We keep hearing the same thing from vineyard and orchard growers who buy from our dealers' catalogue. Their rows differ in width, and the grass round the trunks still gets sprayed or cut by hand. I want a rear-mounted mulcher for them. It should cut nominally 1,300 to 2,100 mm, set from the seat, and give way at each trunk without barking it: no more than 400 N sideways. Closed up it must be under 1.5 m wide. We need a low cut of 45 mm or less and a high one of 60 mm or more. The outer part of the cut has to ride up a bank by 90 mm. Expect wet grass, dust, stones and pressure washers.

The tractors give 22 to 59 kW at 540 rpm through a 1 3/8 inch six-spline PTO. Lower links take 28 mm pins with shoulders 683 or 825 mm apart; the top link takes 25.4 or 19 mm. There is one double-acting valve at 160 to 200 bar, sometimes only 25 l/min, with half-inch ISO 7241-A couplers. Don't count on an electric socket. The small tractors can't lift more than 450 kg that far back. The PTO guarding must meet ISO 4254-1.

Plan on 150 a year, and a build cost of no more than 5,000 euros each. We're an ordinary farm machinery works: welding, sheet and plate work, machining, sawing, tube bending and coating in house. Around us are foundries, forges, gear cutters, metal spinners, spring makers, rubber and plastics moulders, and hydraulics and transmission dealers.

The designer's answer:

**What the rows and the tractor demand**

1. **Load cases.** I design for 450 kg.
   - Raised on a rough track at 2 g, the machine pulls 450 × 9.81 × 2 = 8.8 kN on the hitch.
   - Set down hard, one front roller takes half of that, 4.4 kN.
   - At 22 kW and 540 rpm the input carries 389 N m. A 59 kW tractor could give far more, so the bought cardan shaft has a 600 N m clutch, which slips at 34 kW. Its freewheel lets the rotors coast.

**How the width changes**

2. **A fixed middle and two swinging outer cutters.** A fixed 2,100 mm deck cannot close below 1.5 m. Two sliding half-decks could, but each would need 400 mm of telescoping drive, and a whole half-deck would have to dodge every trunk. I put two 660 mm rotors under a fixed deck and a 448 mm cutter on an arm behind each. One rotor for the whole middle would need a deck about 1.3 m deep; two need 690 mm.

3. **Cover.** The rotors stand 630 mm apart, so their circles overlap by 30 mm. The side spindles stand 630 mm from the swing axes, and the arms swing from 1.5 to 54 degrees. Fully out, the side cutter's track still overlaps the main rotor's by 44 mm, so no strip is left.

4. **Arm pivot on the rotor axis.** The belts to the side cutter then keep their length at every angle. A pivot 50 mm off that axis could change the distance by 2 × 50 × sin 26° = 44 mm, too much for a simple tensioner. The yoke turns on flanged bronze bushes round a hub on the deck.

**Getting 540 rpm to four cutters**

5. **Gears for the main rotors.** Overlapping blades must stay timed, which rules out V-belts here. Bevel pairs of 23:13 and 23:12 give 540 → 955 → 1,831 rpm and 63 m/s at the blade tips. One outer gearbox is turned half round, so the rotors run against each other and throw the cuttings out between them at the rear.

6. **Belts for the side cutters.** Hydraulic motors would need about 4.6 kW each (an estimate). At 160 bar that is 17 l/min each, 35 together, and the valve may give 25. Two SPA belts from a 160 to a 106 mm pulley give 2,764 rpm and 65 m/s.

7. **Shafts and couplings at the clutch's limit.**
   - The input stub, taken as a 24.8 mm bar across its root flats, sees 16 × 600,000 / (π × 24.8³) = 200 MPa. Tempered 42CrMo4 yields at about 375 in shear; the splines' notches and fatigue must still be worked out.
   - If one rotor jams, its side of the cross shaft takes 600 × 13/23 = 339 N m. The rubber coupling discs are rated at 350, but the other rotor's momentum adds to the load: its peak must be worked out, and may call for stronger discs. They also take up the offset between the three gearboxes.

**Giving way at a trunk**

8. **A spring out, a ram in, and no fixed link between them.** A cylinder pinned to each arm would hold it rigid against a trunk. Instead one central cylinder pushes a bar against a roller on each yoke's lever, and a trunk simply lifts the roller off the bar. This needs one valve and no sensors.
   - The return spring (7 mm wire, 57 mm mean diameter, 39 coils) has a rate of 81,500 × 7⁴ / (8 × 57³ × 39) = 3.4 N/mm. Stretched 285 mm, it pulls 0.97 kN, taken without initial tension.
   - At the innermost position it pulls 1.08 kN and gives about 214 N m, or 340 N sideways at the disc.
   - The 40 mm cylinder at its 25 bar relief pushes 3.1 kN against 1.9 kN from both springs.
   - Its flow valve passes 11 l/min, which is 146 mm/s. Check valves lock the arms in for the road.

9. **A soft landing.** A hydraulic damper 160 mm from the swing axis slows the arm on its way out to about 130/160 rad/s, or 47 degrees a second, at its rated 800 N. With the arm right in, the damper's line passes only 143 mm from the axis and the spring loads it with 214/0.143 = 1.5 kN, so the true speed must come from the damper's curve. It extends freely, so it doesn't resist a trunk. Rubber buffers end the travel both ways.

10. **A free disc against the bark.** A padded disc of 490 mm turns on its own bearing, so it rolls round the trunk. Its steel rim is 61 mm deep and ends 7 mm below the side blades, level with the deck's skirts. A rim of 26 mm would end 23 mm above them and leave them open to feet and stones. The rim stands 6 mm clear of the blade tips, which leaves 12 mm for the pad; a larger disc would meet the rear roller. The rocker's legs are cut back at the axle to let the pad pass.

**Following the ground**

11. **Float.** Each arm hinges on its yoke and rises 9.5 degrees: 630 × sin 9.5° = 104 mm at the cutter. The belts skew as it does, so their grooves are deep. A dished skid turns under each side cutter.

12. **Three rollers.** Each front fork has three axle holes, for cuts of 40, 62 and 70 mm. At the rear a self-locking threaded link sets a rocker. The front roller hangs on one 12 mm cheek, up to 226 mm ahead of its root and 96 mm to the side. At 4.4 kN this gives 40 MPa in bending and 85 in twist, 153 combined, in S355; the root's weld is still to be calculated.

**The headstock**

13. A bent 80 × 40 × 5 tube arch stands on two bolted feet. With the centre of mass an estimated 0.42 m behind the bolts, each foot takes 8.8 × 0.42 / 2 = 1.85 kN m. Four M16 bolts, 29 mm from their centre, carry about 17 kN each with the direct load. That is 108 MPa on 157 mm². Three clevis plates a side give both shoulder widths, and the stepped top pin serves both link sizes.

**Making 150 a year for 5,000 euros**

14. **Plate, not press tools.** A deck press tool at, say, 60,000 euros would add 400 euros to each machine in the first year. I weld the deck from laser-cut S355 plate: 8 mm on top, 6 mm rolled skirts. The rolled skirts stand 9 mm clear of the blades, the front ones 6 mm.
    - **Folded sheet:** arms, platform wall, bridge and guard.
    - **Sand-cast iron:** the three gear cases, whose curved walls, ribs and bosses would take many welded pieces. Each is moulded with draft, and with stock on its machined faces.
    - **Turned:** hubs, shafts, caps and pulleys. Gears are 16MnCr5, case hardened and ground.
    - **Spun DC01:** roller shells, discs and skids, which need only a former.
    - **Moulded EPDM:** the rim pads.
    - **Blades:** 450 HB plate, ground on both edges so one blade suits either rotation.
    - **Coating:** weldments other than the rollers are powder coated after welding, with threads and fits masked.

15. **Bought:** bearings, seals, belts, idlers, coupling discs, cylinder, dampers, buffers, height link, cardan shaft, bowl and hoses. The machine's half of the cardan shaft alone would leave the clutch with nothing to drive it, so I buy the shaft whole. Its tractor half, with guard, chain and a quick-release six-spline yoke, is packed loose: it is cut to suit each tractor and stays on it, so the model shows only the machine's half.

16. **Hoses.** Two run from the tractor over the headstock, through a woven sleeve above the gearboxes, to the cylinder's rear end. Their plugs park on the arch's left leg.

**Order of assembly**

1. Weld and coat the deck, platform, headstock, forks, rocker, yokes and arms.
2. Build the rollers and gearboxes. Choose the input shims for 0.05 mm of end float.
3. Fit the rocker, cylinder, forks, yokes and dampers, then the arms with their side heads.
4. Stand each drive pulley in its swing hub, lay in the belts slack and hook on the return springs.
5. Lower the platform with the central gearbox, then each outer gearbox by itself, turning its shaft to find the pulley's splines.
6. Close the couplings, tension the belts and fit the push bar.
7. Fit the main carriers from below, the second as nearly square to the first as its splines allow.
8. Add lids, guard, bowl, headstock, cardan half and hoses; fill with oil.

**Service:** blades change from below on one bolt each, but at the side cutters the skid must come off first: its cap and end bolt come out, and it is drawn off the spindle. New belts mean taking off that side's main carrier and lifting its outer gearbox off its four studs, which is the price of running them round the rotor shaft.

**Check against the brief**

| Target | Verdict |
|---|---|
| Cut 1,300 to 2,100 mm | 1,304 to 2,097 mm with the left arm on its wider setting, 1,290 at the narrowest: the nominal sizes, but 3 mm short at full width |
| Closed under 1.5 m | Met: 1,340 mm with the left arm on its wider setting |
| Trunk force up to 400 N | Not shown: 340 N at rest, but 190 N of initial tension in the spring would use up the other 60, so its maker must be given a limit; the knock at driving speed is to be calculated and tested |
| Cut 45 or less, 60 or more | Met: 40 and 70 mm |
| Rise of 90 mm | 104 mm at the cutter as drawn, but not secured: at full swing the arm's lid passes the platform by only about 0.5 mm, less than welded work scatters, so the lid must be cut back, and a steep bank meets the disc's rim before the skid: both to be tested |
| 450 kg | Open: about 424 kg from the model's volumes leaves 26 kg, or 6%, for oil, hoses, welds, paint and the shaft's tractor half; these must be added up, and the machine weighed |
| 22 to 59 kW, 540 rpm | Clutch protects the top end; the cutters take an estimated 22 kW, so the smallest tractor has no reserve: to be tested, and the buyer asked whether it may drive slower |
| One valve, 25 l/min, couplers | Met: 11 l/min at 25 bar, through half-inch ISO 7241-A plugs |
| 1 3/8 inch PTO | Met: the input stub has that spline, and so has the yoke of the cardan shaft's tractor half, packed with the machine |
| No electric socket | Met: nothing on it is electric |
| Wet, dust, stones, washing | To be tested |
| Hitch pins and shoulders | Met: 28 mm pins with shoulders 683 and 825 mm apart; top pin 25.4 and 19 mm |
| ISO 4254-1 PTO guard | Overlap met: the bowl covers the level shaft's cone by 53 mm, against 50; the rest to be checked |
| 150 a year | Needs no press tools, but the shop hours per machine must be set against capacity |
| 5,000 euros | Not costed; plate, spinning and bought drive parts serve it, but it needs a full costing before release |

**Side blades: still to be tested**

The disc's rim closes the side blades at the side, but not the 33 to 63 mm between it and the ground. Before release thrown stones must be tested, and so must wet grass, because the cuttings can leave the closed rim only downward. At the lowest cut, an arm pressed against its inner buffer passes the rear roller by only about 1 mm, so the pad may rub there: also to be tested, with the buffer set further out, because its rubber gives. Ground that rises more than about 9 degrees to the disc meets the rim before the skid, so the climb up a steep bank must be tested too; if the rim digs in, the skid must grow.

**Weak spots still open**
- The arms float up from deck level but not below it, so they leave longer grass in a hollow; the buyer must be asked whether that will do.
- The top link pin sits 585 mm above the lower ones, not category 2's 610, and the 19 mm hole 504, not category 1's 460, so the top link must be set to suit, if the buyer agrees.

design.py (build123d, millimetres) builds the pieces and their assembly, and ends with product, the parts list, where each made piece names the folder of its shop programs. Its other words: bodies: what moves as one, the first standing still; joins: how the copies of a body hold; joints: a tree, each at 0 in the pose drawn; stops: copies that meet at the end of a range; loops: pins that close a linkage; couples: gears, screws, belts and cables; rolls: how it runs on the floor; springs: their two ends; cables: drawn only; order: each copy with the way it comes from, and how far; show: about six seconds of the product at work; along: threaded on before the wire is fixed; yearly: how many are made in a year; spec: the ratings, loads, sizes and flows of such a product; drives: what moves each axis; tools: tool points with their payload. Part 1 of 4:

FILE: design.py
"""Tractor-mounted orchard mulcher, 1300 to 2100 mm cut: two gear-driven rotors and two belt-driven cutters on swing arms.

x points to the tractor, y to the left, z up from the ground; the origin lies under the central gearbox.
"""
from math import acos, asin, atan, ceil, cos, degrees, hypot, pi, radians, sin, tan

from build123d import *


# Outlines are corners (x, y) or (x, y, radius). Turned pieces are [start, (diameter, up to) or (diameter, up to, taper at its open end), ...].
SIDES = (-1, 1)  # right, left
UP, DOWN, FORE, AFT = (0, 0, 1), (0, 0, -1), (1, 0, 0), (-1, 0, 0)
CLEAR = {6: 6.6, 8: 9, 10: 11, 12: 13.5, 16: 17.5}
HEXAGON = {6: (10, 4, 5.2), 8: (13, 5.3, 6.8), 10: (16, 6.4, 8.4), 12: (18, 7.5, 10.8), 16: (24, 10, 14.8)}  # flats, head, nut
TAP_DRILL = {6: 5, 8: 6.8, 10: 8.5, 12: 10.2, 16: 14}
RUN_OUT = {6: 3, 8: 3, 10: 5, 12: 6}
END_TAP = {10: 22, 12: 24}  # threads in shaft ends
END_WASHER_T, WASHER_T = 4, 2  # the end bolts are tightened to 15 N m
K5, N7 = 0.01, 0.02  # interference of turning bearing rings on shafts and in hubs; more would take up the bearings' play
SUNK_HEAD, LEAD_IN, HOOK_HOLE, AXLE_HOLE, LINK_HOLE, LINCH_HOLE = 2.24, 0.5, 7, 12.5, 16.5, 10
BEARINGS = {"6204": (20, 47, 14), "6205": (25, 52, 15), "6207": (35, 72, 17), "6208": (40, 80, 18), "6013": (65, 100, 18)}
TAPER_BEARINGS = {"32007": (35, 62, 18, 18, 14), "30207": (35, 72, 18.25, 17, 15), "32008": (40, 68, 19, 19, 14.5)}  # bore, outside, width, cone, cup

# Deck
ROTOR_Y, DECK_R, DECK_Z, DECK_T = 315, 345, 166, 8
SKIRT_Z, SKIRT_T = 55, 6
SKIRT_H = DECK_Z - DECK_T - SKIRT_Z
FLANK_FLAT, FLANK_R, FLANK_ANGLE, FLANK_END = 10, 1205, 15.5, 12
FRONT_X, FRONT_Y = 346, 612
APRON_X, APRON_Y = 450, 295
DISCHARGE_Y, DISCHARGE_Z = 120, 115  # the cuttings leave between the skirts, against the rear roller
HAUNCH_W, HAUNCH_R = 10, 50  # the rear lip's ends run down the skirts, so no seam ends in a corner
SKIRT = [ROTOR_Y - DISCHARGE_Y, (90, DECK_R - SKIRT_T), FLANK_FLAT, (FLANK_ANGLE, FLANK_R - SKIRT_T), FLANK_END]
SKIRT_START = (DISCHARGE_Y, -DECK_R), 0
FRONT_SKIRT_T = 10  # it carries the roller's cheek
FRONT_SKIRT_X, FRONT_SKIRT_Y = FRONT_X - FRONT_SKIRT_T, 607.1
LIP_H, LIP_T, FLAP_T = 45, 8, 5
FLAP_BOLTS, FLAP_BOLT_Z = (-265, -90, 90, 265), 138
PLATE_T = 10  # ribs, clevises, yokes, carriers, rocker
CHEEK_Y, CHEEK_T = 421, 12  # the fork arms are as thick as the cheek
CHEEK = [(0, 0), (50, 0), (122, 28, 10), (122, 111, 10), (0, 111)]
APRON_SIDE = [(0, 0), (54, 0), (APRON_X - FRONT_SKIRT_X, 50), (APRON_X - FRONT_SKIRT_X, SKIRT_H), (0, SKIRT_H)]
RIB = [(0, 0), (210, 0), (210, 25), (170, 82, 10), (0, 82)]
RIB_EYE, RIB_EYE_D = (45, 55), 17

# Platform
PLATFORM_Z, PLATFORM_T, PLATFORM_R, PLATFORM_X = 256, 10, 163, 234
PLATFORM_GAP_X, PLATFORM_GAP_Y, GUIDE_Y = 165, 148, 166
WALL_T, WALL_R, WALL_X, WALL_Y = 8, 10, 78, 476
WALL_H = PLATFORM_Z - PLATFORM_T - DECK_Z
WALL_LEG = PLATFORM_X - WALL_X - WALL_R - WALL_T
WALL = [WALL_LEG, (90, WALL_R), 2 * (WALL_Y - WALL_R - WALL_T), (90, WALL_R), WALL_LEG]
WALL_START = (WALL_Y, WALL_X), 90
LEDGE_T, LEDGE_END_X, LEDGE_X, LEDGE_Y, LEDGE_BEVEL = 12, 47, 194, 422, (22, 10)  # tapped ledge inside the wall; it clears the dampers' eyes, and its bevel the pulley guard
PLATFORM_BOLTS = [(x, s * y) for s in SIDES for x, y in ((113, 437), (197, 440), (208, 288), (208, 138))]
PLATFORM_SUNK = [(63, s * 443) for s in SIDES]
RIM_BEVEL, RIM_BEVEL_ANGLE, RIM_BEVEL_ARC = 4, 12, 130  # under both rims, from the flank round the back, where the belts rise as an arm floats
FLANGE_D, FLANGE_T = 240, 10
BRIDGE_Y, BRIDGE_W, BRIDGE_T, BRIDGE_R = 176, 136, 8, 10  # carries the central gearbox

# Gearboxes, measured from the point where their shafts cross
GEAR_Z = 457
OUTER_PAIR, CENTRE_PAIR = (5.5, 20, 23, 12), (6, 26, 23, 13)  # straight bevel gears: module, face width, teeth of wheel and pinion
PRESSURE_ANGLE, BACKLASH, ADDENDUM, FLANK_DEPTH = 20, 0.4, 0.8, 0.73  # the last two in modules
OUTER_STEP_UP, CENTRE_STEP_UP = (pair[2] / pair[3] for pair in (OUTER_PAIR, CENTRE_PAIR))
WHEEL_FRONT, WHEEL_BACK, WHEEL_END, WHEEL_HUB_D = 29, 42, 49, 46
PINION_FRONT, PINION_BACK, PINION_END, PINION_HUB_D = 49, 68, 80, 36
INPUT_WHEEL_FRONT, INPUT_WHEEL_BACK, INPUT_WHEEL_END, CENTRE_GEAR_HUB_D = 34, 48, 55, 50
CROSS_PINION_FRONT, CROSS_PINION_BACK, CROSS_PINION_END = 49, 74, 81
BIG_SPLINE = (34.8, 29.6, 8.6, 12.4)  # ISO 500 type 1, 1 3/8 inch: outside, bore, tooth, root flat
SMALL_SPLINE = (25, 21, 4.9, 9)  # ISO 14, 6 x 21 x 25
WHEEL = (OUTER_PAIR, WHEEL_FRONT, WHEEL_BACK, WHEEL_END, WHEEL_HUB_D, BIG_SPLINE, 0, 90)
PINION = ((*OUTER_PAIR[:2], *OUTER_PAIR[:1:-1]), PINION_FRONT, PINION_BACK, PINION_END, PINION_HUB_D, SMALL_SPLINE, 180 / OUTER_PAIR[3], 0)
INPUT_WHEEL = (CENTRE_PAIR, INPUT_WHEEL_FRONT, INPUT_WHEEL_BACK, INPUT_WHEEL_END, CENTRE_GEAR_HUB_D, BIG_SPLINE, 0, 90)
CROSS_PINION = ((*CENTRE_PAIR[:2], *CENTRE_PAIR[:1:-1]), CROSS_PINION_FRONT, CROSS_PINION_BACK, CROSS_PINION_END, CENTRE_GEAR_HUB_D, BIG_SPLINE, 0, 0)
SPLINE_CUTTER, SPLINE_PLAY = 8, 0.2  # end-milled splines have flat roots
DRAFT, CAST_STOCK, CORE_PRINT, CAST_FILLET = 1.5, 4, 30, 3
CAP_TAP, LID_TAP, NOSE_TAP, NUT_SEAT, NUT_CUTTER = 12, 13, 15, 29, 12
FIXTURE_D, CASE_FIXTURE, CENTRE_FIXTURE = 6, [(s * 57, -125) for s in SIDES], [(s * 88, s * 70) for s in SIDES]  # bolt the cases to the mill's table
WEB_T, WEB_Y, WEB_Z = 14, 98, 82  # the central case's webs give those holes a flat start and their screws a seat
CASE_R, CASE_Y, CASE_TOP, CASE_SHOULDER = 86, 70, 76, 65
CASE_RIM_X, CASE_RIM_Y = 84, 56
CASE_PAD, CASE_PAD_Y = [(-93, -62, 8), (93, -62, 8), (93, 56, 8), (-93, 56, 8)], 41
ROOM_R, ROOM_Y, ROOM_TOP, MOUTH_X, MOUTH_R = 76, 52, 50, 67, 20
PAD_ROOM, PAD_ROOM_Y = [(0, 44), (ROOM_R + 3, 44, 8), (ROOM_R + 3, -48, 8), (0, -58)], 30  # cores out the pads, and drains to the middle
NECK_R, CASE_RIB_T, CASE_RIB_REACH = 50, 14, 64
FOOT_Z = PLATFORM_Z + FLANGE_T - GEAR_Z
FOOT_W, FOOT_T, FOOT_PITCH, PILOT_D, PILOT_H = 138, 14, 104, 96, 4
PILOT_SEAT_D, PILOT_CLEAR_D = PILOT_D + 0.4, 98  # the flanges are bored after welding, and the tool clears the platform
NECK_BORE = [FOOT_Z - PILOT_H, (80, -177.65), (83.5, -175), (80, -157), (75, -101), (72, -82), (64, -60)]
LID_T = 5
LID_SCREWS = [(x, s * y) for s in SIDES for x, y in ((-74, 42), (0, 61), (74, 42))]
BREATHER_AT, LEVEL_PLUG_AT = (42, 36), (-66, -18)
DRAIN_Z, DRAIN_BOSS_D, PLUG_SEAT_D, PLUG_SEAT_X, DRAIN_HOLE = -146, 32, 22, 59, 36  # the drain plugs, and the central level plug
CAP_PCD, CAP_T, CAP_SEAT_D = 88, 10, 62
CAP_SPIGOT = 3  # faced to suit, for 0.05 of end float in the taper bearings
BLIND_CAP, BLIND_CAP_BORE = [-CAP_SPIGOT, (61.9, 0), (112, CAP_T), (66, 12)], [-CAP_SPIGOT, (55, 3)]
SEAL_CAP, SEAL_CAP_BORE, CAP_SEAL_Z = [-CAP_SPIGOT, (61.9, 0), (112, CAP_T)], [-CAP_SPIGOT, (55, 8), (48, CAP_T)], 1
CENTRE_X, CENTRE_Y, CENTRE_Z, CENTRE_R, CENTRE_BOSS_R = 62, 102, 88, 87, 56  # central case
CENTRE_BODY = [(-CENTRE_X, 0), (-58, 83, 14), (36, 83), (42, CENTRE_R), (CENTRE_X, CENTRE_R), (CENTRE_X, 0)]
CENTRE_ROOM, CENTRE_ROOM_R, CENTRE_ROOM_Y = [(-52, 0), (-49, 74, 8), (36, 74), (42, 68), (42, 0)], 46, 79
RAIL_W, RAIL_Y, COLUMN_PITCH, COLUMN_TAP, FILLER_BOSS = 24, 60, 96, 18, 34
BRIDGE_LEG = GEAR_Z - CENTRE_Z - PLATFORM_Z - BRIDGE_R - BRIDGE_T
BRIDGE, BRIDGE_START = [BRIDGE_LEG, (90, BRIDGE_R), 2 * (BRIDGE_Y - BRIDGE_R - BRIDGE_T), (90, BRIDGE_R), BRIDGE_LEG], ((BRIDGE_Y, 0), 90)
NOSE_PILOT_D, NOSE_PCD, NOSE_FLANGE, NOSE_END = 144, 159, 74, 135
NOSE = [INPUT_WHEEL_END, (NOSE_PILOT_D - 0.1, CENTRE_X), (2 * CENTRE_R, NOSE_FLANGE), (126, NOSE_END)]
NOSE_BEARINGS, NOSE_SEAL = (INPUT_WHEEL_END, 124), 126  # the backs of the two cones, which point at each other
NOSE_BORE = [INPUT_WHEEL_END, (72, NOSE_BEARINGS[0] + TAPER_BEARINGS["30207"][2]), (61, NOSE_BEARINGS[1] - TAPER_BEARINGS["32008"][2]), (68, NOSE_END)]
STUB_END, STUB_LENGTH, STUB_GROOVE = 225, 76, 187
SHIM_X, SHIM_T = NOSE_BEARINGS[0] + TAPER_BEARINGS["30207"][3], 0.5  # between the rear cone and its shoulder, chosen for 0.05 of end float
INPUT_SHAFT = [INPUT_WHEEL_FRONT + 0.5, (34.8, INPUT_WHEEL_END - 1), (35 + K5, SHIM_X + SHIM_T), (39.8, 104), (40 + K5, NOSE_BEARINGS[1]), (50, 138),
               (34.8, STUB_GROOVE - 5.5), (29.4, STUB_GROOVE + 5.5), (34.8, STUB_END)]
HUB_L, HUB_FLOOR, COUPLING_T, COUPLING_PCD, COUPLING_WINDOW = 64.5, 54, 20, 72, 19  # rubber disc couplings
HUB_NOSE = (41, 3)  # the abutment of a 32007 cone's small end, inside its cage
COUPLING_HUB, COUPLING_HUB_BORE = [0, HUB_NOSE, (45, 18), (50, HUB_L - 10), (104, HUB_L)], [0, (BIG_SPLINE[1], HUB_FLOOR), (42, HUB_L)]
CENTRE_HUB_Y, OUTER_HUB_Y = CENTRE_Y - CAP_SPIGOT, CASE_Y - CAP_SPIGOT
CROSS_END, WHEEL_SHAFT_END = CENTRE_HUB_Y + HUB_FLOOR - 1, OUTER_HUB_Y + HUB_FLOOR - 1
CROSS_SHAFT = [-CROSS_END, (34.8, -CENTRE_HUB_Y), (35 + K5, -CROSS_PINION_END), (42, CROSS_PINION_FRONT), (35 + K5, CENTRE_HUB_Y), (34.8, CROSS_END)]
WHEEL_SHAFT = [-OUTER_HUB_Y, (35 + K5, -WHEEL_END), (42, WHEEL_FRONT), (35 + K5, OUTER_HUB_Y), (34.8, WHEEL_SHAFT_END)]
INPUT_FLUTES = [(BIG_SPLINE, INPUT_SHAFT[0], INPUT_WHEEL_END + 1), (BIG_SPLINE, STUB_END - STUB_LENGTH, STUB_END)]
CROSS_FLUTES = [(BIG_SPLINE, -CROSS_END, 2 - CENTRE_HUB_Y), (BIG_SPLINE, CROSS_PINION_FRONT - 1, CROSS_END)]
WHEEL_FLUTES = [(BIG_SPLINE, WHEEL_FRONT - 1, WHEEL_SHAFT_END)]
ROTOR_BEARINGS, ROTOR_SEAL = (-99, -175), -191

# Rotors and belts
CUT_Z, BLADE_T, BLADE_W, BLADE_TIP, BLADE_HEEL = 62, 5, 50, 124, 25
EDGE_ANGLE, EDGE_LAND, BLADE_EYE, BLADE_PILOT = 30, 0.5, 26.4, 18
BLADE_FOLD = 152  # a side blade folds back until it meets the hub
CARRIER_Z, CARRIER_HOLE, HUB_FLAT = 68, 50, 22  # the flat clocks a main carrier to its hub's splines
MAIN_PIVOT, SIDE_PIVOT, CARRIER_W, CARRIER_END = 206, 100, 80, 24
BLADE_BUSH = [CUT_Z - 4.2, (36, CUT_Z - 0.2), (26, CARRIER_Z), (BLADE_PILOT - 0.1, CARRIER_Z + PLATE_T - 2)]
PULLEY_Z, PULLEY_W, DRIVE_D, DRIVEN_D, IDLER_D = 187, 39, 160, 106, 100
GROOVES, DATUM_W, GROOVE_ANGLE = (10.5, 28.5), 11, 38  # SPA; the deep grooves of a quarter-turn drive lead the belts in as the arm floats
SMALL_PULLEY_D, SMALL_GROOVE_ANGLE = 118, 34  # ISO 4183: up to this datum diameter the grooves are steeper
GROOVE, BELT = (6.5, -11.5), (2.5, -7.5)  # top and bottom, from the datum line
PULLEY_HUB_D, PULLEY_HUB_H, PULLEY_SPIGOT_D, PULLEY_SPIGOT, PULLEY_HOLES = 60, 48, 65, 9, (49, 24)
PULLEY_TOP, SIDE_PULLEY_HUB_D = PULLEY_Z + PULLEY_HUB_H, 44
ROTOR_SHOULDER = PULLEY_TOP - GEAR_Z
ROTOR_SHAFT = [CARRIER_Z + 1 - GEAR_Z, (34.8, ROTOR_SHOULDER, 3), (40 + K5, -157), (46, -99), (35 + K5, -PINION_END), (25, -PINION_FRONT - 0.5)]
ROTOR_FLUTES = [(BIG_SPLINE, ROTOR_SHAFT[0], ROTOR_SHOULDER + 1), (SMALL_SPLINE, -PINION_END - 1, ROTOR_SHAFT[-1][1])]
MAIN_HUB = [CARRIER_Z, (CARRIER_HOLE - 0.4, CARRIER_Z + PLATE_T), (62, PULLEY_Z - PULLEY_SPIGOT)]
MAIN_HUB_BORE = [CARRIER_Z, (36, 120), (29.6, PULLEY_Z - PULLEY_SPIGOT)]
ROTOR_WASHER_D, ROTOR_WASHER_T = 48, 10

# Swing arms, measured from the swing axis; an arm points along -x
ARM_POSE = {-1: 2.5, 1: 11}  # degrees outward from straight back
SWING_IN, SWING_OUT, FLOAT_UP, FLOAT_Z = 1.5, 54, 9.5, 205
REACH, ARM_END, ARM_ROOT, ARM_HALF = 630, 735, 114, 145
ARM_Z, ARM_TOP, ARM_T, ARM_R, ARM_NOTCH_R = 170, 242, 4, 4, 135
FLOOR_Z = ARM_Z + ARM_T
ARM_WALL = ARM_TOP - FLOOR_Z - ARM_R
ARM = [ARM_WALL, (90, ARM_R), 2 * (ARM_HALF - ARM_T - ARM_R), (90, ARM_R), ARM_WALL]
ARM_START = (-ARM_HALF, ARM_TOP - ARM_Z), -90
ARM_LID_T, ARM_LID_NOTCH_R, ARM_LID_HOLE = 3, 172, 78
LID_POSTS = (-205, -480)
YOKE_Z, YOKE_R, YOKE_BORE, YOKE_WING, NIPPLE_BEARING, NIPPLE_TAP = 168, 98, 138.4, (-36, 70), 20, 9
EAR_Y, EAR_NOSE = ARM_HALF - ARM_T - PLATE_T, 66
EAR_SOLE = [(x, (YOKE_Z + PLATE_T - FLOAT_Z + x * sin(radians(FLOAT_UP))) / cos(radians(FLOAT_UP))) for x in (22, EAR_NOSE)]  # lands flat on the yoke at full float
EAR = [*EAR_SOLE, (EAR_NOSE, 4, 10), (18, 22, 20), (-18, 22, 20), (-60, 11, 20), (-200, 11, 4), (-200, EAR_SOLE[0][1], 4)]
PIVOT_BUSH, PIVOT_EYE, GREASE_HOLE = [-4, (36, 0), (24.8, 12.8)], 25, 3
YOKE_CHEEK_Y, YOKE_CHEEK_T, YOKE_CHEEK_W, YOKE_CHEEK_H = 109, 20, 56, 47
LEVER, LEVER_END_R, LEVER_ROOT_R, LEVER_POSE = 230, 22, 60, 64.5  # the posts' bearing from +x
LEVER_SPREAD, LEVER_BEARING = (ARM_POSE[1] - ARM_POSE[-1]) / 2, LEVER_POSE - sum(ARM_POSE.values()) / 2
SWING_HUB, SWING_HUB_BORE, SWING_HUB_PCD, DECK_HOLE = [-5, (79.6, 0), (130, 14.6), (146, 18)], 68, 104, 80
SWING_BUSH, SWING_BUSH_BORE = [-2, (150, 0), (138, 4.5)], 130.2
POST_D, POST_JOURNAL, POST_WASHER_T, SPRING_Z, LEVER_PAD = 30, 20, 6, 224, (34, 68, 12)
LEVER_POST = [YOKE_Z + PLATE_T + LEVER_PAD[2], (POST_D, SPRING_Z - 4), (25, SPRING_Z + 4), (POST_D, 258), (POST_JOURNAL, 286.4)]
PUSH_ROLLER_D, PUSH_ROLLER_BORE, PUSH_ROLLER_Z, PUSH_ROLLER_H, ROLLER_BUSH_H = 36, 23, LEVER_POST[3][1], 28, 25
TRACK_R, TRACK_ANGLE, TRACK_D, TRACK_LUG_T, TRACK_WINDOW = 312, 19, 22, 12, (275, 342, 24)  # KR 22 rollers carry the arm on the deck
TRACK_Z = DECK_Z + TRACK_D / 2
TENSION_Z, TENSION_T, LEVER_EYE = 228, 6, 18.4
IDLER_AT, TENSION_TAIL = (100, -62), (-10, 163)  # from the rear lid post
TENSION_LEVER = [(-22, -12, 16), (105, -85, 12), (122, -56, 12), (2, 26, 8), (2, 175, 8), (-22, 175, 8)]
TENSION_SLOT_W, TENSION_RANGE = 10, (-15, 8)  # degrees back for a change of belts, and on as they stretch
TENSION_SLOT = [LID_POSTS[1] + edge / cos(radians(a)) + ARM_HALF * tan(radians(a)) for edge, a in zip((TENSION_LEVER[5][0], TENSION_LEVER[4][0]), TENSION_RANGE)]
LID_POST = [FLOOR_Z, (26, TENSION_Z)]
LEVER_SLEEVE = [TENSION_Z, (18, TENSION_Z + TENSION_T + 0.6), (30, ARM_TOP)]
BELT_SPRING = dict(wire=3.2, outer=28, coils=23, free=112, fitted=150)
SPRING_LUG = [(0, 0), (42, 0), (22, 30, 8), (0, 30, 6)]
KEEPER_R, KEEPER_T, KEEPER_SPLAY, KEEPER_LEG, KEEPER_FLANGE, KEEPER_H = 92, 3, 6, 110, 19, 65  # the guard round the drive pulley
KEEPER_END = [KEEPER_FLANGE, (KEEPER_SPLAY - 90, KEEPER_T), KEEPER_LEG]
KEEPER = [*KEEPER_END, (180 - 2 * KEEPER_SPLAY, KEEPER_R), *KEEPER_END[::-1]]
KEEPER_TIP = Vector(-KEEPER_LEG, -KEEPER_R - 2 * KEEPER_T).rotate(Axis.Z, KEEPER_SPLAY) - Vector(KEEPER_T, KEEPER_FLANGE)
KEEPER_START = (KEEPER_TIP.X, KEEPER_TIP.Y), 90
BUFFER_D, BUFFER_H, BUFFER_STUD, INNER_STOP = 40, 30, 13, (-422, 222)
STOP_W, STOP_T, OUTER_STOP_Z = 40, 15, 187
STRIKER_R, STRIKER_BEARING, STRIKER_L, STRIKER_W, STRIKER_TOP = 160, -34.5, 60, 40, 209  # meets the outer buffer and carries the damper's rod
STRIKER_END = STRIKER_R + STRIKER_L / 2
DAMPER_D, DAMPER_ROD_D, DAMPER_STROKE, DAMPER_CLOSED, DAMPER_EYE = 22, 10, 160, 238, (24, 12, 25)  # eye: outside, bore, width
DAMPER_AT, DAMPER_POST, DAMPER_TAP = (178, 14), [DECK_Z, (26, STRIKER_TOP)], 20

# Side heads
HOOD_D, HOOD_Z, HOOD_T, HOOD_HOLE = 436, 124, 5, 154
HOOD_POSTS, HOOD_POST = [(-705, s * 70) for s in SIDES], [HOOD_Z + HOOD_T, (26, ARM_Z)]  # keep the hood from pitching about its two side bolts
BRACKET_X, BRACKET_W, BRACKET_H, BRACKET_T, BRACKET_BOLT = -587, 100, 88, 6, (-533, 200)
GUSSET = [(0, 0), (52, 0), (52, 4), (16, 78, 14), (0, 78)]
DISC_R, DISC_Z, DISC_T, DISC_CORNER, DISC_RIM, DISC_HOLE, DISC_PCD = 233, 116, 3, 9, 61, 92, 115  # the rim reaches round the side blades and ends level with the skirts
PAD_R, PAD_LIP_R, PAD_LIP_T = 245, 212, 4
DISC = [DISC_R - DISC_CORNER - DISC_HOLE / 2, (90, DISC_CORNER - DISC_T), DISC_RIM - DISC_CORNER]
PAD = [(DISC_R, -DISC_RIM), (PAD_R, -DISC_RIM, 9), (PAD_R, PAD_LIP_T, 16), (PAD_LIP_R, PAD_LIP_T), (PAD_LIP_R, 0), (DISC_R, 0, DISC_CORNER)]
SPINDLE_HOUSING = [96, (65, 113.35), (62, DISC_Z), (65, 134), (75, 158), (122, ARM_Z), (66, 185)]
SPINDLE_HOUSING_BORE, HOUSING_HOLE = [96, (45, 101), (52, 179), (55, 181.15), (52, 185)], 66.5
HOUSING_BOLTS, HOUSING_SHIFT = [(a * 24, b * 43) for a in SIDES for b in SIDES], 8  # slots suit belts 16 mm long or short
SPINDLE_BEARINGS, SKID_BEARING_Z = (101, 164), 40
SPINDLE = [SKID_BEARING_Z + 0.5, (20 + K5, 55), (25 + K5, 116), (32, 164), (25 + K5, PULLEY_TOP - 0.5)]
SPINDLE_FLUTES = [(SMALL_SPLINE, 55, SPINDLE_BEARINGS[0] + 1), (SMALL_SPLINE, 178, SPINDLE[-1][1])]
SIDE_HUB = [54, (30, CARRIER_Z - 4), (CARRIER_HOLE - 0.4, CARRIER_Z + PLATE_T), (58, 92), (32, 101)]
DISC_HUB, DISC_HUB_BORE = [DISC_Z, (130, 138)], [DISC_Z, (100 - N7, 134), (92, 138)]
SKID_Z, SKID_T, SKID_FLAT_R, SKID_SLOPE, SKID_BEND_R, SKID_FLANK, SKID_HOLE = 25, 3, 55, 18, 30, 68, 50  # it clears level ground at the lowest cut
SKID_HUB, SKID_CAP = [SKID_Z, (SKID_HOLE - 0.4, SKID_Z + SKID_T), (60, 60)], (40, 7, 1.5)  # the cap's diameter, depth and wall
SKID_CAP_RECESS = 1.5  # keeps the cap off the ground
SKID_HUB_BORE = [SKID_Z, (SKID_CAP[0], SKID_BEARING_Z), (47 - N7, 54), (49.5, 55.9), (47 - N7, 60)]
SKID = [SKID_FLAT_R - SKID_HOLE / 2, (SKID_SLOPE, SKID_BEND_R), SKID_FLANK]

# Ram and return springs
BAR, BAR_HALF, STROKE = 30, 164, 210  # the bar draws back 10 further than the rollers can follow
RAM_Z = PLATFORM_Z + 1.5 + BAR / 2
POST_X, POST_Y = LEVER * cos(radians(LEVER_POSE)), ROTOR_Y - LEVER * sin(radians(LEVER_POSE))
BAR_X = POST_X - PUSH_ROLLER_D / 2 - BAR
BARREL_D, BARREL_END, BORE_D, ROD_D, RAM_FLANGE_T, PORT_Y, PORT_L, PORT_TAP = 60, -455, 40, 25, 12, 15, 34, 10
RELIEF_BAR, RAM_FLOW, RELIEF_BLOCK = 25, 11, (30, 28, 60)  # the flow, in l/min, sets the ram's speed whatever the tractor delivers
RAM_FORCE = round(RELIEF_BAR / 10 * pi / 4 * BORE_D ** 2, -2)
SADDLES, SADDLE_HALF, SADDLE_FOOT, SADDLE_BOLT_Y = (-192, -330), 56, 42, 43
SADDLE_WEB_Y, SADDLE_WEB_T, SADDLE_WEB_H, SADDLE_DRAIN = 30, 8, 94, 20  # two webs tie the saddles together against the ram's thrust
RAM_X, PISTON_AT, PISTON_L = SADDLES[0] + PLATE_T, -20, 30
RETURN_SPRING = dict(wire=7, outer=64, coils=39, free=285, fitted=570)
SPRING_SKEW, SPRING_SPAN = 3, RETURN_SPRING["fitted"] + (POST_D + RETURN_SPRING["wire"]) / 2
SPRING_END_X, SPRING_END_Y = POST_X - SPRING_SPAN * cos(radians(SPRING_SKEW)), POST_Y - SPRING_SPAN * sin(radians(SPRING_SKEW))
ANCHOR_X, ANCHOR_W, ANCHOR_HALF, ANCHOR_STEM, ANCHOR_EYE = SPRING_END_X - 4, 34, 104, 30, 14

# Rear mast and rocker; the rocker is measured from its pivot
BEAM_Y, BEAM_T, BEAM_TOP = 135, 15, 262
ROCKER_PIVOT, REAR_AXLE = (-372, 150), (-68, -75)
BEAM = [(162, 16), (162, 70), (140, 112), (-72, 112, 8), (-72, 50, 8), (-24, 20), (-24, -26, 18), (27, -26), (27, 16)]
MAST_X, MAST_W, MAST_T, MAST_R, MAST_FOOT_Y, MAST_LEAN, LINK_GAP = -280, 78, 8, 12, 147, 35, 21
MAST_SLANT = (MAST_FOOT_Y - MAST_T - LINK_GAP - (2 * MAST_R + MAST_T) * (1 - cos(radians(MAST_LEAN)))) / sin(radians(MAST_LEAN))
MAST = [72, (MAST_LEAN, MAST_R), MAST_SLANT, (-MAST_LEAN, MAST_R), 68]
MAST_START, MAST_PIN_Z = ((MAST_FOOT_Y, 0), 90), 555
LINK_SLEEVE, LINK_RANGE = 180, (-82, 37)  # cut of 40 to 70 mm
LINK_D, LINK_SPINDLE, LINK_FLOOR = 22, 186, 14  # two diameters of the spindle stay in the sleeve at the longest setting
LINK_EYE_D, LINK_EYE_W = 38, 39  # 3 of end play takes up the scatter of the welded mast
LINK_BOLT, LINK_THREAD = 80, 24.5  # DIN 7990: the eyes turn on the plain shank
ROCKER_Y = 123
ROCKER_LEG = [(23, -18, 20), (18, 24), (-26, 92), (-58, 196), (-100, 272, 8), (-130, 256, 8), (-112, 180), (-80, 80), (-62, 0, 30), (-92, -100, 20), (-56, -108, 20)]
ROCKER_PLATE_AT, ROCKER_PLATE_ANGLE, ROCKER_PLATE_W, ROCKER_PLATE_T = (-72, 192), 116.5, 75, 8
ROCKER_LUG, ROCKER_PIN = [(5, 8), (75, 8), (128, 18, 22), (112, 76, 22), (5, 25)], (97, 42)

# Rollers and forks; a fork is measured from its axle
ROLLER_R, SHELL_L, SHELL_T, SHELL_CORNER, SHELL_HOLE = 75, 75, 4, 40, 60
SHELL = [ROLLER_R - SHELL_CORNER - SHELL_HOLE / 2, (90, SHELL_CORNER - SHELL_T), SHELL_L - SHELL_CORNER]
FRONT_AXLE, FORK_Y, AXLE_WASHER_T = (552, ROLLER_R), CHEEK_Y + CHEEK_T, 3
FORK_GAP = 2 * (SHELL_L + AXLE_WASHER_T)
FORK = [(-182, 20, 12), (-56, 16, 30), (-14, -34, 10), (30, -38, 12), (44, -16, 12), (42, 36, 16), (-24, 100, 30), (-56, 112, 30), (-182, 108, 12)]
AXLE_HOLES = [(0, 0), (20, 22), (20, -8)]  # cut of 62, 40 and 70 mm
FORK_BOLTS = [(x, z) for x in (-150, -104) for z in (35, 73)]
FORK_TUBE, FORK_TUBE_WALL, FORK_TUBE_AT = 50, 4, (-148, 73)
ROLLER_HUB, ROLLER_HUB_BORE = [0, (SHELL_HOLE - 0.4, SHELL_T), (68, 26)], [0, (47 - N7, 14), (40, 26)]
BEARING_FLOAT, AXLE_RING = 2, (20.1, 28, 2)  # each roller's left bearing slides on the axle, until a ring keeps its hub off the arm
REAR_TUBE_L = 2 * (ROCKER_Y - AXLE_WASHER_T - SHELL_L)

# Headstock: ISO 730 three-point hitch, category 2 pins, lower shoulders 683 and 825 apart
ARCH_X, ARCH_W, ARCH_H, ARCH_WALL, ARCH_CORNER = 356, 80, 40, 5, 10
ARCH_Y, ARCH_FOOT, ARCH_TOP, ARCH_R = 330, 325, 754, 220
ARCH_FRONT, ARCH_INSIDE = ARCH_X + ARCH_W / 2, ARCH_Y - ARCH_H / 2
FOOT_PLATE_T, FOOT_PLATE_Z, FOOT_PLATE_H = ARCH_INSIDE - APRON_Y, 172, 210
FOOT_BOLTS = [(x, z) for x in (-21, 21) for z in (18, 58)]
WEDGE_H, WEDGE_TOE, WEDGE_T = 135, 6, 4
CLEVIS_BACK_T = 12
CLEVIS_BACK = [(0, -WEDGE_H), (WEDGE_TOE, -WEDGE_H), (22, -75), (160, -75, 4), (160, 14, 4), (48, 135), (ARCH_H, 135), (ARCH_H, 0), (0, 0)]
LOWER_PIN_AT, CLEVIS_YS, LOWER_PIN_D = (501, 300), (331.5, 402.5, 460), 28
CLEVIS = [(-105, -48), (28, -45, 8), (28, 20, 12), (-28, 39, 30), (-105, 39)]
LOWER_PIN, LOWER_LINCH_Z = [-8, (36, 0), (LOWER_PIN_D, 175, 4)], 163
LINCH_D, LINCH_HEAD_D, LINCH_WIRE = 9.5, 14, 3.4
LINCH_PIVOT, LINCH_REACH, LINCH_TILT = LOWER_PIN_D / 2 + 7, 44, 8.6  # the ring swings over the pin's end
LOWER_PIN_PLAY = LOWER_LINCH_Z - LINCH_HEAD_D / 2 - (CLEVIS_YS[2] + PLATE_T - CLEVIS_YS[0])
LINCH_HANG = LINCH_REACH * cos(radians(LINCH_TILT)) - LINCH_PIVOT - (LINCH_WIRE + LOWER_PIN_D) / 2  # head down, it hangs by its ring
TOP_PIN_AT, TOP_PLATE_Y, TOP_PLATE_T, TOP_SPARE_HOLE = (421, 885), 29, 12, (-10, -81)
TOP_BOSS_D, TOP_BOSS_T = 44, 3  # two rings leave 52 for the top link's ball
TOP_PLATE = [(-25, -140), (-16, -140), (26, -63, 20), (28, 29, 20), (-52, 29, 16), (-58, -32, 20), (-105, -74, 8), (-105, -111), (-25, -111)]
TOP_SPAN, TOP_STEP = 2 * (TOP_PLATE_Y + TOP_PLATE_T), 99
TOP_PIN = [-8, (34, 0), (25.4, TOP_STEP, 3.2), (19, 195, 4)]  # either step spans both plates: category 2 above, category 1 in the spare hole
CLIP_HOLES, CLIP_HOLE, CLIP_D = (TOP_SPAN + 4, TOP_STEP + TOP_SPAN + 4), 5, 4
TOP_PIN_PLAY = CLIP_HOLES[0] - CLIP_D / 2 - TOP_SPAN
HOLDER_Y, HOLDER_Z, HOLDER_T, PLUGS = ARCH_Y + ARCH_H / 2, 335, 5, [(335, 407), (365, 382)]  # the hoses reach the tractor; their plugs are parked at the arch's left foot
HOLDER, PLUG_NOSE_D, PLUG_H = [(-38, 0), (28, 0), (28, 46, 10), (-8, 76, 10), (-38, 76, 10)], 20.5, 50
GUIDE_D, GUIDE_AT, GUIDE_DROP, GUIDE_LEG, GUIDE_R, GUIDE_RETURN = 8, (345, 792), 3, 245, 48, 45

# Guards and cardan shaft
GUARD_X, GUARD_Y, GUARD_H, GUARD_T, GUARD_R, GUARD_NOTCH_R, GUARD_HOLE = 104, 228, 185, 3, 3, 70, 40
GUARD_REAR_LEG = 140  # clears the press brake's ram
GUARD = [GUARD_H - GUARD_T - GUARD_R, (90, GUARD_R), 2 * (GUARD_X - GUARD_T - GUARD_R), (90, GUARD_R), GUARD_REAR_LEG]
GUARD_START = (GUARD_X, CENTRE_Z + GUARD_T - GUARD_H), 90
BOWL_R, BOWL_L, BOWL_T, BOWL_PCD = 110, 205, 4, 100
BOWL_CORNER, BOWL_HOLE, BOWL_SEAM = 40, 70, 1.2
CARDAN_X, CARDAN_DROOP, YOKE_HALF, CLUTCH_D, CARDAN_END = 295, 45, 38, 120, 380  # the joint lies inside the bowl
CONE_START, COLLAR_R = -8, 38  # ISO 4254-1: the bowl overlaps the straight shaft's cone by 50 at least
BOWL_RIM = (NOSE_END + BOWL_L - CARDAN_X, BOWL_R - BOWL_T)
CARDAN_SWING = degrees(atan(BOWL_RIM[1] / BOWL_RIM[0]) - asin(COLLAR_R / hypot(*BOWL_RIM)))  # until the collar meets the bowl
LOCK_OFFSET, LOCK_SEAT, CHAIN_LINKS, CHAIN_AT = 20, 16, 12, 180
HANGER_X, HANGER_T, HANGER_W, HANGER_HEAD, HANGER_STOW = 346, 8, 18, 22, 40  # it swings aside to the left for work
HANGER_KNEE, HANGER_R, CRADLE_ANGLE, CRADLE_TOE = (92, -175), 54, 25, 34  # the cradle under the guard's collar
HANGER_Z = ARCH_TOP - ARCH_H / 2 - HANGER_HEAD
CRADLE_Z = GEAR_Z - (HANGER_X + HANGER_T - CARDAN_X) * tan(radians(CARDAN_DROOP)) - COLLAR_R / cos(radians(CARDAN_DROOP))
CRADLE_VEE = CRADLE_Z - HANGER_Z - HANGER_W / 2 - HANGER_R * (1 / cos(radians(CRADLE_ANGLE)) - 1)
HANGER = [(0, 0), HANGER_KNEE, *((y, CRADLE_VEE + abs(y) * tan(radians(CRADLE_ANGLE))) for y in (HANGER_KNEE[0], 0, -CRADLE_TOE))]
HANGER_SPRING = (12.2, 25, 1.7)
SLEEVE_PATH = [(278, -8, 752), (180, 0, 727), (62, -4, 705), (-35, -20, 680), (-185, -56, 646), (-308, -74, 586), (-445, -88, 515), (-552, -88, 442), (-612, -72, 362),
               (-606, -36, 296), (-556, -6, 273), (-500, 0, RAM_Z)]
SLEEVE_D, SLEEVE_END_D, HOSE_D, HOSE_Y, TIES = 64, 36, 14, 9, (0.09, 0.2, 0.285, 0.425)


# ---- Sketches and features that many pieces share

def side(s):
    return (0, s, 0)


def outline(corners, plane=Plane.XY):
    """A face through the corners, rounded where a corner has a radius."""
    face = Face(Wire.make_polygon([c[:2] for c in corners]))
    for x, y, radius in (c for c in corners if len(c) == 3):
        face = face.fillet_2d(radius, [face.vertices().sort_by_distance((x, y, 0))[0]])
    return plane * (face if face.normal_at().Z > 0 else -face)


def both_sides(half):
    """Corners of the left half, followed by their mirror images."""
    return half + [(c[0], -c[1], *c[2:]) for c in reversed(half)]


def stepped(steps, way):
    """(radius, z) along a stepped outside (way 1) or bore (way -1); open edges have a lead-in, those of grooves do not."""
    sizes, ends = [way * step[0] / 2 for step in steps[1:]], [steps[0], *(step[1] for step in steps[1:])]
    groove = [0 < k < len(sizes) - 1 and sizes[k - 1] == sizes[k + 1] > r for k, r in enumerate(sizes)]
    points = []
    for k, r in enumerate(sizes):
        lead = (*steps[k + 1], LEAD_IN)[2]
        for z, beside, inward in ((ends[k], k - 1, 1), (ends[k + 1], k + 1, -1)):
            free = not 0 <= beside < len(sizes) or (r - sizes[beside] > LEAD_IN and not groove[beside])
            slight = not free and 0 < r - sizes[beside] <= LEAD_IN
            points += [(abs(r - lead), z), (abs(r), z + inward * lead)][::inward] if free and r else [(abs(r), z + inward * slight)]
    return list(dict.fromkeys((round(r, 6), z) for r, z in points))


def turned(outside, bore=0):
    """Half section of a turned piece; bore is a diameter or a list of steps."""
    top = outside[-1][1]
    bore = bore if isinstance(bore, list) else [outside[0], (bore, top)]
    return outline(stepped(outside, 1) + stepped(bore + [(0, top)] * (bore[-1][1] < top), -1)[::-1], Plane.XZ)


def folded(table, thick, start, heading):
    """Section in XZ of a strip: flats and (angle, inside radius) in turn; the metal lies left of the line."""
    at, faces = Vector(*start), ([], [])
    for item in table:
        along = Vector(cos(radians(heading)), sin(radians(heading)))
        left = along.rotate(Axis.Z, 90)
        if isinstance(item, tuple):
            angle, radius = item
            centre = at + left * (radius + thick if angle > 0 else -radius)
            for edges, lift in zip(faces, (0, thick)):
                edges.append(Edge.make_three_point_arc(*(centre + (at + left * lift - centre).rotate(Axis.Z, angle * f) for f in (0, 0.5, 1))))
            heading += angle
        else:
            for edges, lift in zip(faces, (0, thick)):
                edges.append(Edge.make_line(at + left * lift, at + left * lift + along * item))
        at = faces[0][-1] @ 1
    caps = [Edge.make_line(faces[0][k] @ f, faces[1][k] @ f) for k, f in ((0, 0), (-1, 1))]
    return Plane.XZ * Face(Wire([caps[0], *faces[0], caps[1], *faces[1][::-1]]))


def square(pitch):
    return [(a * pitch / 2, b * pitch / 2) for a in SIDES for b in SIDES]


def circle_of(pcd, count=4, first=45):
    return [(pcd / 2 * cos(radians(first + 360 * k / count)), pcd / 2 * sin(radians(first + 360 * k / count))) for k in range(count)]


def holes(points, d, depth=None, plane=Plane.XY):
    """Holes down from the plane, or right through."""
    with Locations(plane), Locations(*points):
        if depth:
            Cylinder(d / 2, depth, align=(Align.CENTER, Align.CENTER, Align.MAX), mode=Mode.SUBTRACT)
        else:
            Hole(d / 2)


def tapped(points, d, depth, plane):
    """Blind threads, each with its deeper core hole."""
    holes(points, d, depth, plane)
    holes(points, TAP_DRILL[d], depth + RUN_OUT[d], plane)


def sunk_holes(points, d, plane):
    """Seats for ISO 10642 screws."""
    with Locations(plane), Locations(*points):
        CounterSinkHole(CLEAR[d] / 2, SUNK_HEAD * d / 2, counter_sink_angle=90)


def underside(z):
    return Plane((0, 0, z), (1, 0, 0), (0, 0, -1))


def spline_ways(spline, first=0):
    """Broaches the six ways of a splined hub."""
    outside, _, tooth, _ = spline
    for k in range(3):
        Box(outside + 2 * SPLINE_PLAY, tooth + SPLINE_PLAY, 1000, rotation=(0, 0, first + 60 * k), mode=Mode.SUBTRACT)


def spline_flutes(spline, z0, z1):
    """Mills both flanks of a shaft's six splines."""
    _, _, tooth, root = spline
    with BuildSketch() as flutes:
        with Locations(*[(s * (tooth + SPLINE_CUTTER) / 2, (z0 + z1) / 2) for s in SIDES]):
            SlotCenterToCenter(z1 - z0, SPLINE_CUTTER, rotation=90)
    cutters = extrude(Plane.YZ.offset(root) * flutes.sketch, 20, mode=Mode.PRIVATE)
    for first in (0, 60):
        with PolarLocations(0, 3, first):
            add(cutters, mode=Mode.SUBTRACT)


def rod(d, z0, z1, plane=Plane.XY, mode=Mode.ADD):
    with Locations(plane.offset((z0 + z1) / 2)):
        Cylinder(d / 2, z1 - z0, mode=mode)


def rectangle(x0, y0, x1, y1, *radius):
    return [(x0, y0, *radius), (x1, y0, *radius), (x1, y1, *radius), (x0, y1, *radius)]


# ---- Deck

def make_deck_plate():
    with BuildPart() as p:
        with BuildSketch():
            with BuildLine():
                Line((-DECK_R, 0), (-DECK_R, ROTOR_Y))
                RadiusArc((-DECK_R, ROTOR_Y), (0, ROTOR_Y + DECK_R), DECK_R)
                Line((0, ROTOR_Y + DECK_R), (FLANK_FLAT, ROTOR_Y + DECK_R))
                RadiusArc((FLANK_FLAT, ROTOR_Y + DECK_R), (FRONT_X, FRONT_Y), FLANK_R)
                Polyline((FRONT_X, FRONT_Y), (FRONT_X, APRON_Y), (APRON_X, APRON_Y), (APRON_X, 0))
                mirror(about=Plane.XZ)
            make_face()
        extrude(amount=DECK_T)
        for s in SIDES:
            holes([(0, s * ROTOR_Y)], DECK_HOLE)
            holes([(x, y + s * ROTOR_Y) for x, y in circle_of(SWING_HUB_PCD)], CLEAR[10])
    return p.part


def make_skirt():
    with BuildPart() as p:
        extrude(folded(SKIRT, SKIRT_T, *SKIRT_START), SKIRT_H / 2, both=True)
    return p.part


def make_front_skirt():
    with BuildPart() as p:
        half = (FRONT_SKIRT_Y - APRON_Y) / 2
        extrude(outline(rectangle(-half, 0, half, SKIRT_H)), FRONT_SKIRT_T)
    return p.part


def make_apron_side():
    with BuildPart() as p:
        extrude(outline(APRON_SIDE), SKIRT_T)
    return p.part


def make_front_lip():
    with BuildPart() as p:
        extrude(outline(rectangle(SKIRT_T - APRON_Y, -LIP_H, APRON_Y - SKIRT_T, 0)), LIP_T)
        holes([(y, FLAP_BOLT_Z - DECK_Z + DECK_T) for y in FLAP_BOLTS], 8)
    return p.part


def make_rear_lip():
    with BuildPart() as p:
        inside = DISCHARGE_Y - HAUNCH_W
        half = [(DISCHARGE_Y, DECK_Z - DECK_T), (DISCHARGE_Y, SKIRT_Z), (inside, SKIRT_Z), (inside, DISCHARGE_Z, HAUNCH_R)]
        extrude(outline(half + [(-y, *rest) for y, *rest in reversed(half)]), SKIRT_T)
    return p.part


def make_front_flap():
    with BuildPart() as p:
        extrude(outline(rectangle(-APRON_Y, SKIRT_Z - FLAP_BOLT_Z, APRON_Y, 16, 5)), FLAP_T)
        holes([(y, 0) for y in FLAP_BOLTS], CLEAR[8])
    return p.part


def make_deck_cheek():
    with BuildPart() as p:
        extrude(outline(CHEEK), CHEEK_T)
        holes([(x + FRONT_AXLE[0] - FRONT_X, z + FRONT_AXLE[1] - SKIRT_Z) for x, z in FORK_BOLTS], CLEAR[12])
    return p.part


def make_deck_rib():
    with BuildPart() as p:
        extrude(outline(RIB), PLATE_T)
        holes([(x + ARCH_X - PLATFORM_X, z + FOOT_PLATE_Z - DECK_Z) for x, z in FOOT_BOLTS], CLEAR[16])
        holes([RIB_EYE], RIB_EYE_D)
    return p.part


def make_platform_wall():
    with BuildPart() as p:
        extrude(folded(WALL, WALL_T, *WALL_START), WALL_H / 2, both=True)
    return p.part


def make_ledge():
    with BuildPart() as p:
        extrude(outline([*both_sides([(LEDGE_END_X, WALL_Y - WALL_T, 5), (PLATFORM_X - WALL_T, WALL_Y - WALL_T, WALL_R + 2)]),
                         *both_sides([(LEDGE_END_X, -LEDGE_Y - LEDGE_BEVEL[1], 5), (LEDGE_END_X + LEDGE_BEVEL[0], -LEDGE_Y, 10), (LEDGE_X, -LEDGE_Y, 10)])]), LEDGE_T)
        holes(PLATFORM_BOLTS + PLATFORM_SUNK, 12)
    return p.part

def make_platform():
    bevel = [(PLATFORM_R - RIM_BEVEL / tan(radians(RIM_BEVEL_ANGLE)), 0), (PLATFORM_R, 0), (PLATFORM_R, RIM_BEVEL)]
    with BuildPart() as p:
        with BuildSketch():
            with Locations(*[(0, s * ROTOR_Y) for s in SIDES]):
                Circle(PLATFORM_R)
            add(outline(both_sides([(PLATFORM_X, ROTOR_Y + PLATFORM_R, 10), (0, ROTOR_Y + PLATFORM_R), (0, GUIDE_Y), (-PLATFORM_R, GUIDE_Y, 5),
                                    (-PLATFORM_R, PLATFORM_GAP_Y, 5), (PLATFORM_GAP_X, PLATFORM_GAP_Y, 10)])))
        extrude(amount=PLATFORM_T)
        for s in SIDES:
            holes([(0, s * ROTOR_Y)], PILOT_CLEAR_D)
            holes([(x, y + s * ROTOR_Y) for x, y in square(FOOT_PITCH)], CLEAR[12])
            flank = Plane((0, s * ROTOR_Y, 0), side(s), (s, 0, 0))
            revolve(outline(bevel, flank), Axis(flank.origin, (0, 0, s)), RIM_BEVEL_ARC, mode=Mode.SUBTRACT)
        holes(PLATFORM_BOLTS, CLEAR[12])
        sunk_holes(PLATFORM_SUNK, 12, Plane.XY.offset(PLATFORM_T))
    return p.part


def make_gearbox_flange():
    """The foot bolts stay in its threads as studs, so a gearbox lifts off from above for a change of belts."""
    with BuildPart() as p:
        rod(FLANGE_D, 0, FLANGE_T)
        holes([(0, 0)], PILOT_SEAT_D)
        holes(square(FOOT_PITCH), 12)
    return p.part


def make_bridge():
    with BuildPart() as p:
        extrude(folded(BRIDGE, BRIDGE_T, *BRIDGE_START), BRIDGE_W / 2, both=True)
        holes(square(COLUMN_PITCH), CLEAR[10])
        holes([(0, 0)], DRAIN_HOLE)
    return p.part


def make_cylinder_saddle():
    """Narrow where the return springs pass."""
    half = [(SADDLE_FOOT, DECK_Z - RAM_Z), (SADDLE_FOOT, -30, 10), (SADDLE_HALF, -12, 6), (SADDLE_HALF, 16, 6)]
    with BuildPart() as p:
        extrude(outline(half + [(-c[0], *c[1:]) for c in reversed(half)]), PLATE_T)
        with BuildSketch(), Locations((0, BARREL_D / 2)):
            SlotCenterToCenter(BARREL_D, BARREL_D + 0.4, rotation=90)
        extrude(amount=PLATE_T, mode=Mode.SUBTRACT)
        holes([(s * SADDLE_BOLT_Y, 0) for s in SIDES], 10)
    return p.part


def make_saddle_web():
    """Rain runs off through the arch in its foot."""
    span = SADDLES[0] - SADDLES[1] - PLATE_T
    with BuildPart() as p:
        extrude(outline(rectangle(0, 0, span, SADDLE_WEB_H)), SADDLE_WEB_T)
        holes([(span / 2, 0)], SADDLE_DRAIN)
    return p.part


def make_stop_lug():
    half = STOP_W / 2
    with BuildPart() as p:
        extrude(outline([(-half, DECK_Z - OUTER_STOP_Z), (half, DECK_Z - OUTER_STOP_Z), (half, half, 6), (-half, half, 6)]), STOP_T)
        holes([(0, 0)], 8)
    return p.part


def make_damper_post():
    with BuildPart() as p:
        revolve(turned(DAMPER_POST), Axis.Z)
        tapped([(0, 0)], 10, DAMPER_TAP, Plane.XY.offset(STRIKER_TOP))
    return p.part


def make_spring_anchor():
    """A tee under the cylinder, welded to the rear saddle; both return springs hook into it."""
    with BuildPart() as p:
        extrude(outline(both_sides([(SADDLES[1], ANCHOR_STEM), (ANCHOR_X, ANCHOR_STEM, 15), (ANCHOR_X, ANCHOR_HALF, 3), (ANCHOR_X - ANCHOR_W, ANCHOR_HALF, 15)])), PLATE_T)
        holes([(ANCHOR_X - ANCHOR_W / 2, s * SPRING_END_Y) for s in SIDES], ANCHOR_EYE)
    return p.part


def make_rear_beam():
    with BuildPart() as p:
        extrude(outline(BEAM), BEAM_T)
        holes([(0, 0)], 16)
        holes([(INNER_STOP[0] - ROCKER_PIVOT[0], INNER_STOP[1] - ROCKER_PIVOT[1])], 8)
    return p.part


def make_mast_leg():
    with BuildPart() as p:
        extrude(folded(MAST, MAST_T, *MAST_START), MAST_W / 2, both=True)
        holes([(0, MAST_PIN_Z - BEAM_TOP)], LINK_HOLE, plane=Plane.YZ)
    return p.part


# ---- Rollers, forks and rocker

def make_roller_shell():
    with BuildPart() as p:
        revolve(folded(SHELL, SHELL_T, (SHELL_HOLE / 2, 0), 0), Axis.Z)
    return p.part


def make_roller_hub():
    with BuildPart() as p:
        revolve(turned(ROLLER_HUB, ROLLER_HUB_BORE), Axis.Z)
    return p.part


def make_rear_roller_tube():
    with BuildPart() as p:
        Cylinder(ROLLER_R, REAR_TUBE_L)
        Hole(ROLLER_R - SHELL_T)
    return p.part


def axle(half):
    seat = half - AXLE_WASHER_T - BEARINGS["6204"][2]
    with BuildPart() as p:
        revolve(turned([-half, (20, -seat), (26, seat - BEARING_FLOAT), (20, half)]), Axis.Z)
        for end in (Plane.XY.offset(half), underside(-half)):
            tapped([(0, 0)], 12, END_TAP[12], end)
    return p.part


def make_front_axle():
    return axle(FORK_GAP / 2)


def make_rear_axle():
    return axle(ROCKER_Y)


def make_inner_fork_arm():
    with BuildPart() as p:
        extrude(outline(FORK), CHEEK_T)
        holes(AXLE_HOLES, AXLE_HOLE)
        holes(FORK_BOLTS, 12)
    return p.part


def make_outer_fork_arm():
    with BuildPart() as p:
        extrude(outline(FORK), CHEEK_T)
        holes(AXLE_HOLES, AXLE_HOLE)
    return p.part


def make_fork_tube():
    with BuildPart() as p:
        with BuildSketch():
            RectangleRounded(FORK_TUBE, FORK_TUBE, 2 * FORK_TUBE_WALL)
            offset(amount=-FORK_TUBE_WALL, mode=Mode.SUBTRACT)
        extrude(amount=FORK_GAP / 2, both=True)
    return p.part


def make_rocker_leg():
    with BuildPart() as p:
        extrude(outline(ROCKER_LEG), PLATE_T)
        holes([(0, 0)], PIVOT_EYE)
        holes([REAR_AXLE], AXLE_HOLE)
    return p.part


def make_rocker_plate():
    with BuildPart() as p:
        extrude(outline(rectangle(0, -ROCKER_Y, ROCKER_PLATE_W, ROCKER_Y)), ROCKER_PLATE_T)
    return p.part


def make_rocker_lug():
    with BuildPart() as p:
        extrude(outline(ROCKER_LUG), MAST_T)
        holes([ROCKER_PIN], LINK_HOLE)
    return p.part


def make_pivot_bush():
    with BuildPart() as p:
        revolve(turned(PIVOT_BUSH, LINK_HOLE), Axis.Z)
        holes([(0, PIVOT_BUSH[2][1] / 2)], GREASE_HOLE, plane=Plane.XZ)
    return p.part


# ---- Headstock

def make_arch():
    with BuildPart() as p:
        with BuildLine(Plane.YZ):
            FilletPolyline((-ARCH_Y, 0), (-ARCH_Y, ARCH_TOP - ARCH_FOOT), (ARCH_Y, ARCH_TOP - ARCH_FOOT), (ARCH_Y, 0), radius=ARCH_R)
        with BuildSketch(), Locations((0, -ARCH_Y)):
            RectangleRounded(ARCH_W, ARCH_H, ARCH_CORNER)
            RectangleRounded(ARCH_W - 2 * ARCH_WALL, ARCH_H - 2 * ARCH_WALL, ARCH_CORNER - ARCH_WALL, mode=Mode.SUBTRACT)
        sweep()
    return p.part


def make_foot_plate():
    with BuildPart() as p:
        extrude(outline(rectangle(-ARCH_W / 2, 0, ARCH_W / 2, FOOT_PLATE_H, 6)), FOOT_PLATE_T)
        holes(FOOT_BOLTS, 16)
    return p.part


def make_foot_gusset():
    with BuildPart() as p:
        extrude(outline([(0, -WEDGE_H), (WEDGE_TOE, -WEDGE_H), (ARCH_H, 0), (0, 0)]), WEDGE_T)
    return p.part


def make_foot_cap():
    with BuildPart() as p:
        half = (ARCH_W - WEDGE_T - CLEVIS_BACK_T) / 2
        extrude(outline(rectangle(0, -half, hypot(WEDGE_H, ARCH_H - WEDGE_TOE) - 1, half)), WEDGE_T)
    return p.part


def make_clevis_back():
    with BuildPart() as p:
        extrude(outline(CLEVIS_BACK), CLEVIS_BACK_T)
    return p.part


def make_clevis_plate():
    with BuildPart() as p:
        extrude(outline(CLEVIS), PLATE_T)
        holes([(0, 0)], LOWER_PIN_D + 0.7)
    return p.part


def make_top_plate():
    with BuildPart() as p:
        extrude(outline(TOP_PLATE), TOP_PLATE_T)
        holes([(0, 0)], TOP_PIN[2][0] + 0.5)
        holes([TOP_SPARE_HOLE], TOP_PIN[3][0] + 0.5)
    return p.part


def make_top_boss():
    with BuildPart() as p:
        rod(TOP_BOSS_D, 0, TOP_BOSS_T)
        holes([(0, 0)], TOP_PIN[2][0] + 0.5)
    return p.part


def make_lower_hitch_pin():
    with BuildPart() as p:
        revolve(turned(LOWER_PIN), Axis.Z)
        holes([(0, LOWER_LINCH_Z)], LINCH_HOLE, plane=Plane.XZ)
    return p.part


def make_top_hitch_pin():
    with BuildPart() as p:
        revolve(turned(TOP_PIN), Axis.Z)
        holes([(0, z) for z in CLIP_HOLES], CLIP_HOLE, plane=Plane.XZ)
    return p.part


def make_plug_holder():
    with BuildPart() as p:
        extrude(outline(HOLDER), HOLDER_T)
        holes([(x - ARCH_X, y - HOLDER_Y) for x, y in PLUGS], PLUG_NOSE_D + 0.5)
    return p.part


def make_hose_guide():
    with BuildPart() as p:
        with BuildLine():
            leg = Line((0, 0), (GUIDE_LEG, 0))
            bow = JernArc(leg @ 1, leg % 1, GUIDE_R, 180)
            Line(bow @ 1, bow @ 1 + (bow % 1) * GUIDE_RETURN)
        with BuildSketch(Plane.YZ):
            Circle(GUIDE_D / 2)
        sweep()
    return p.part
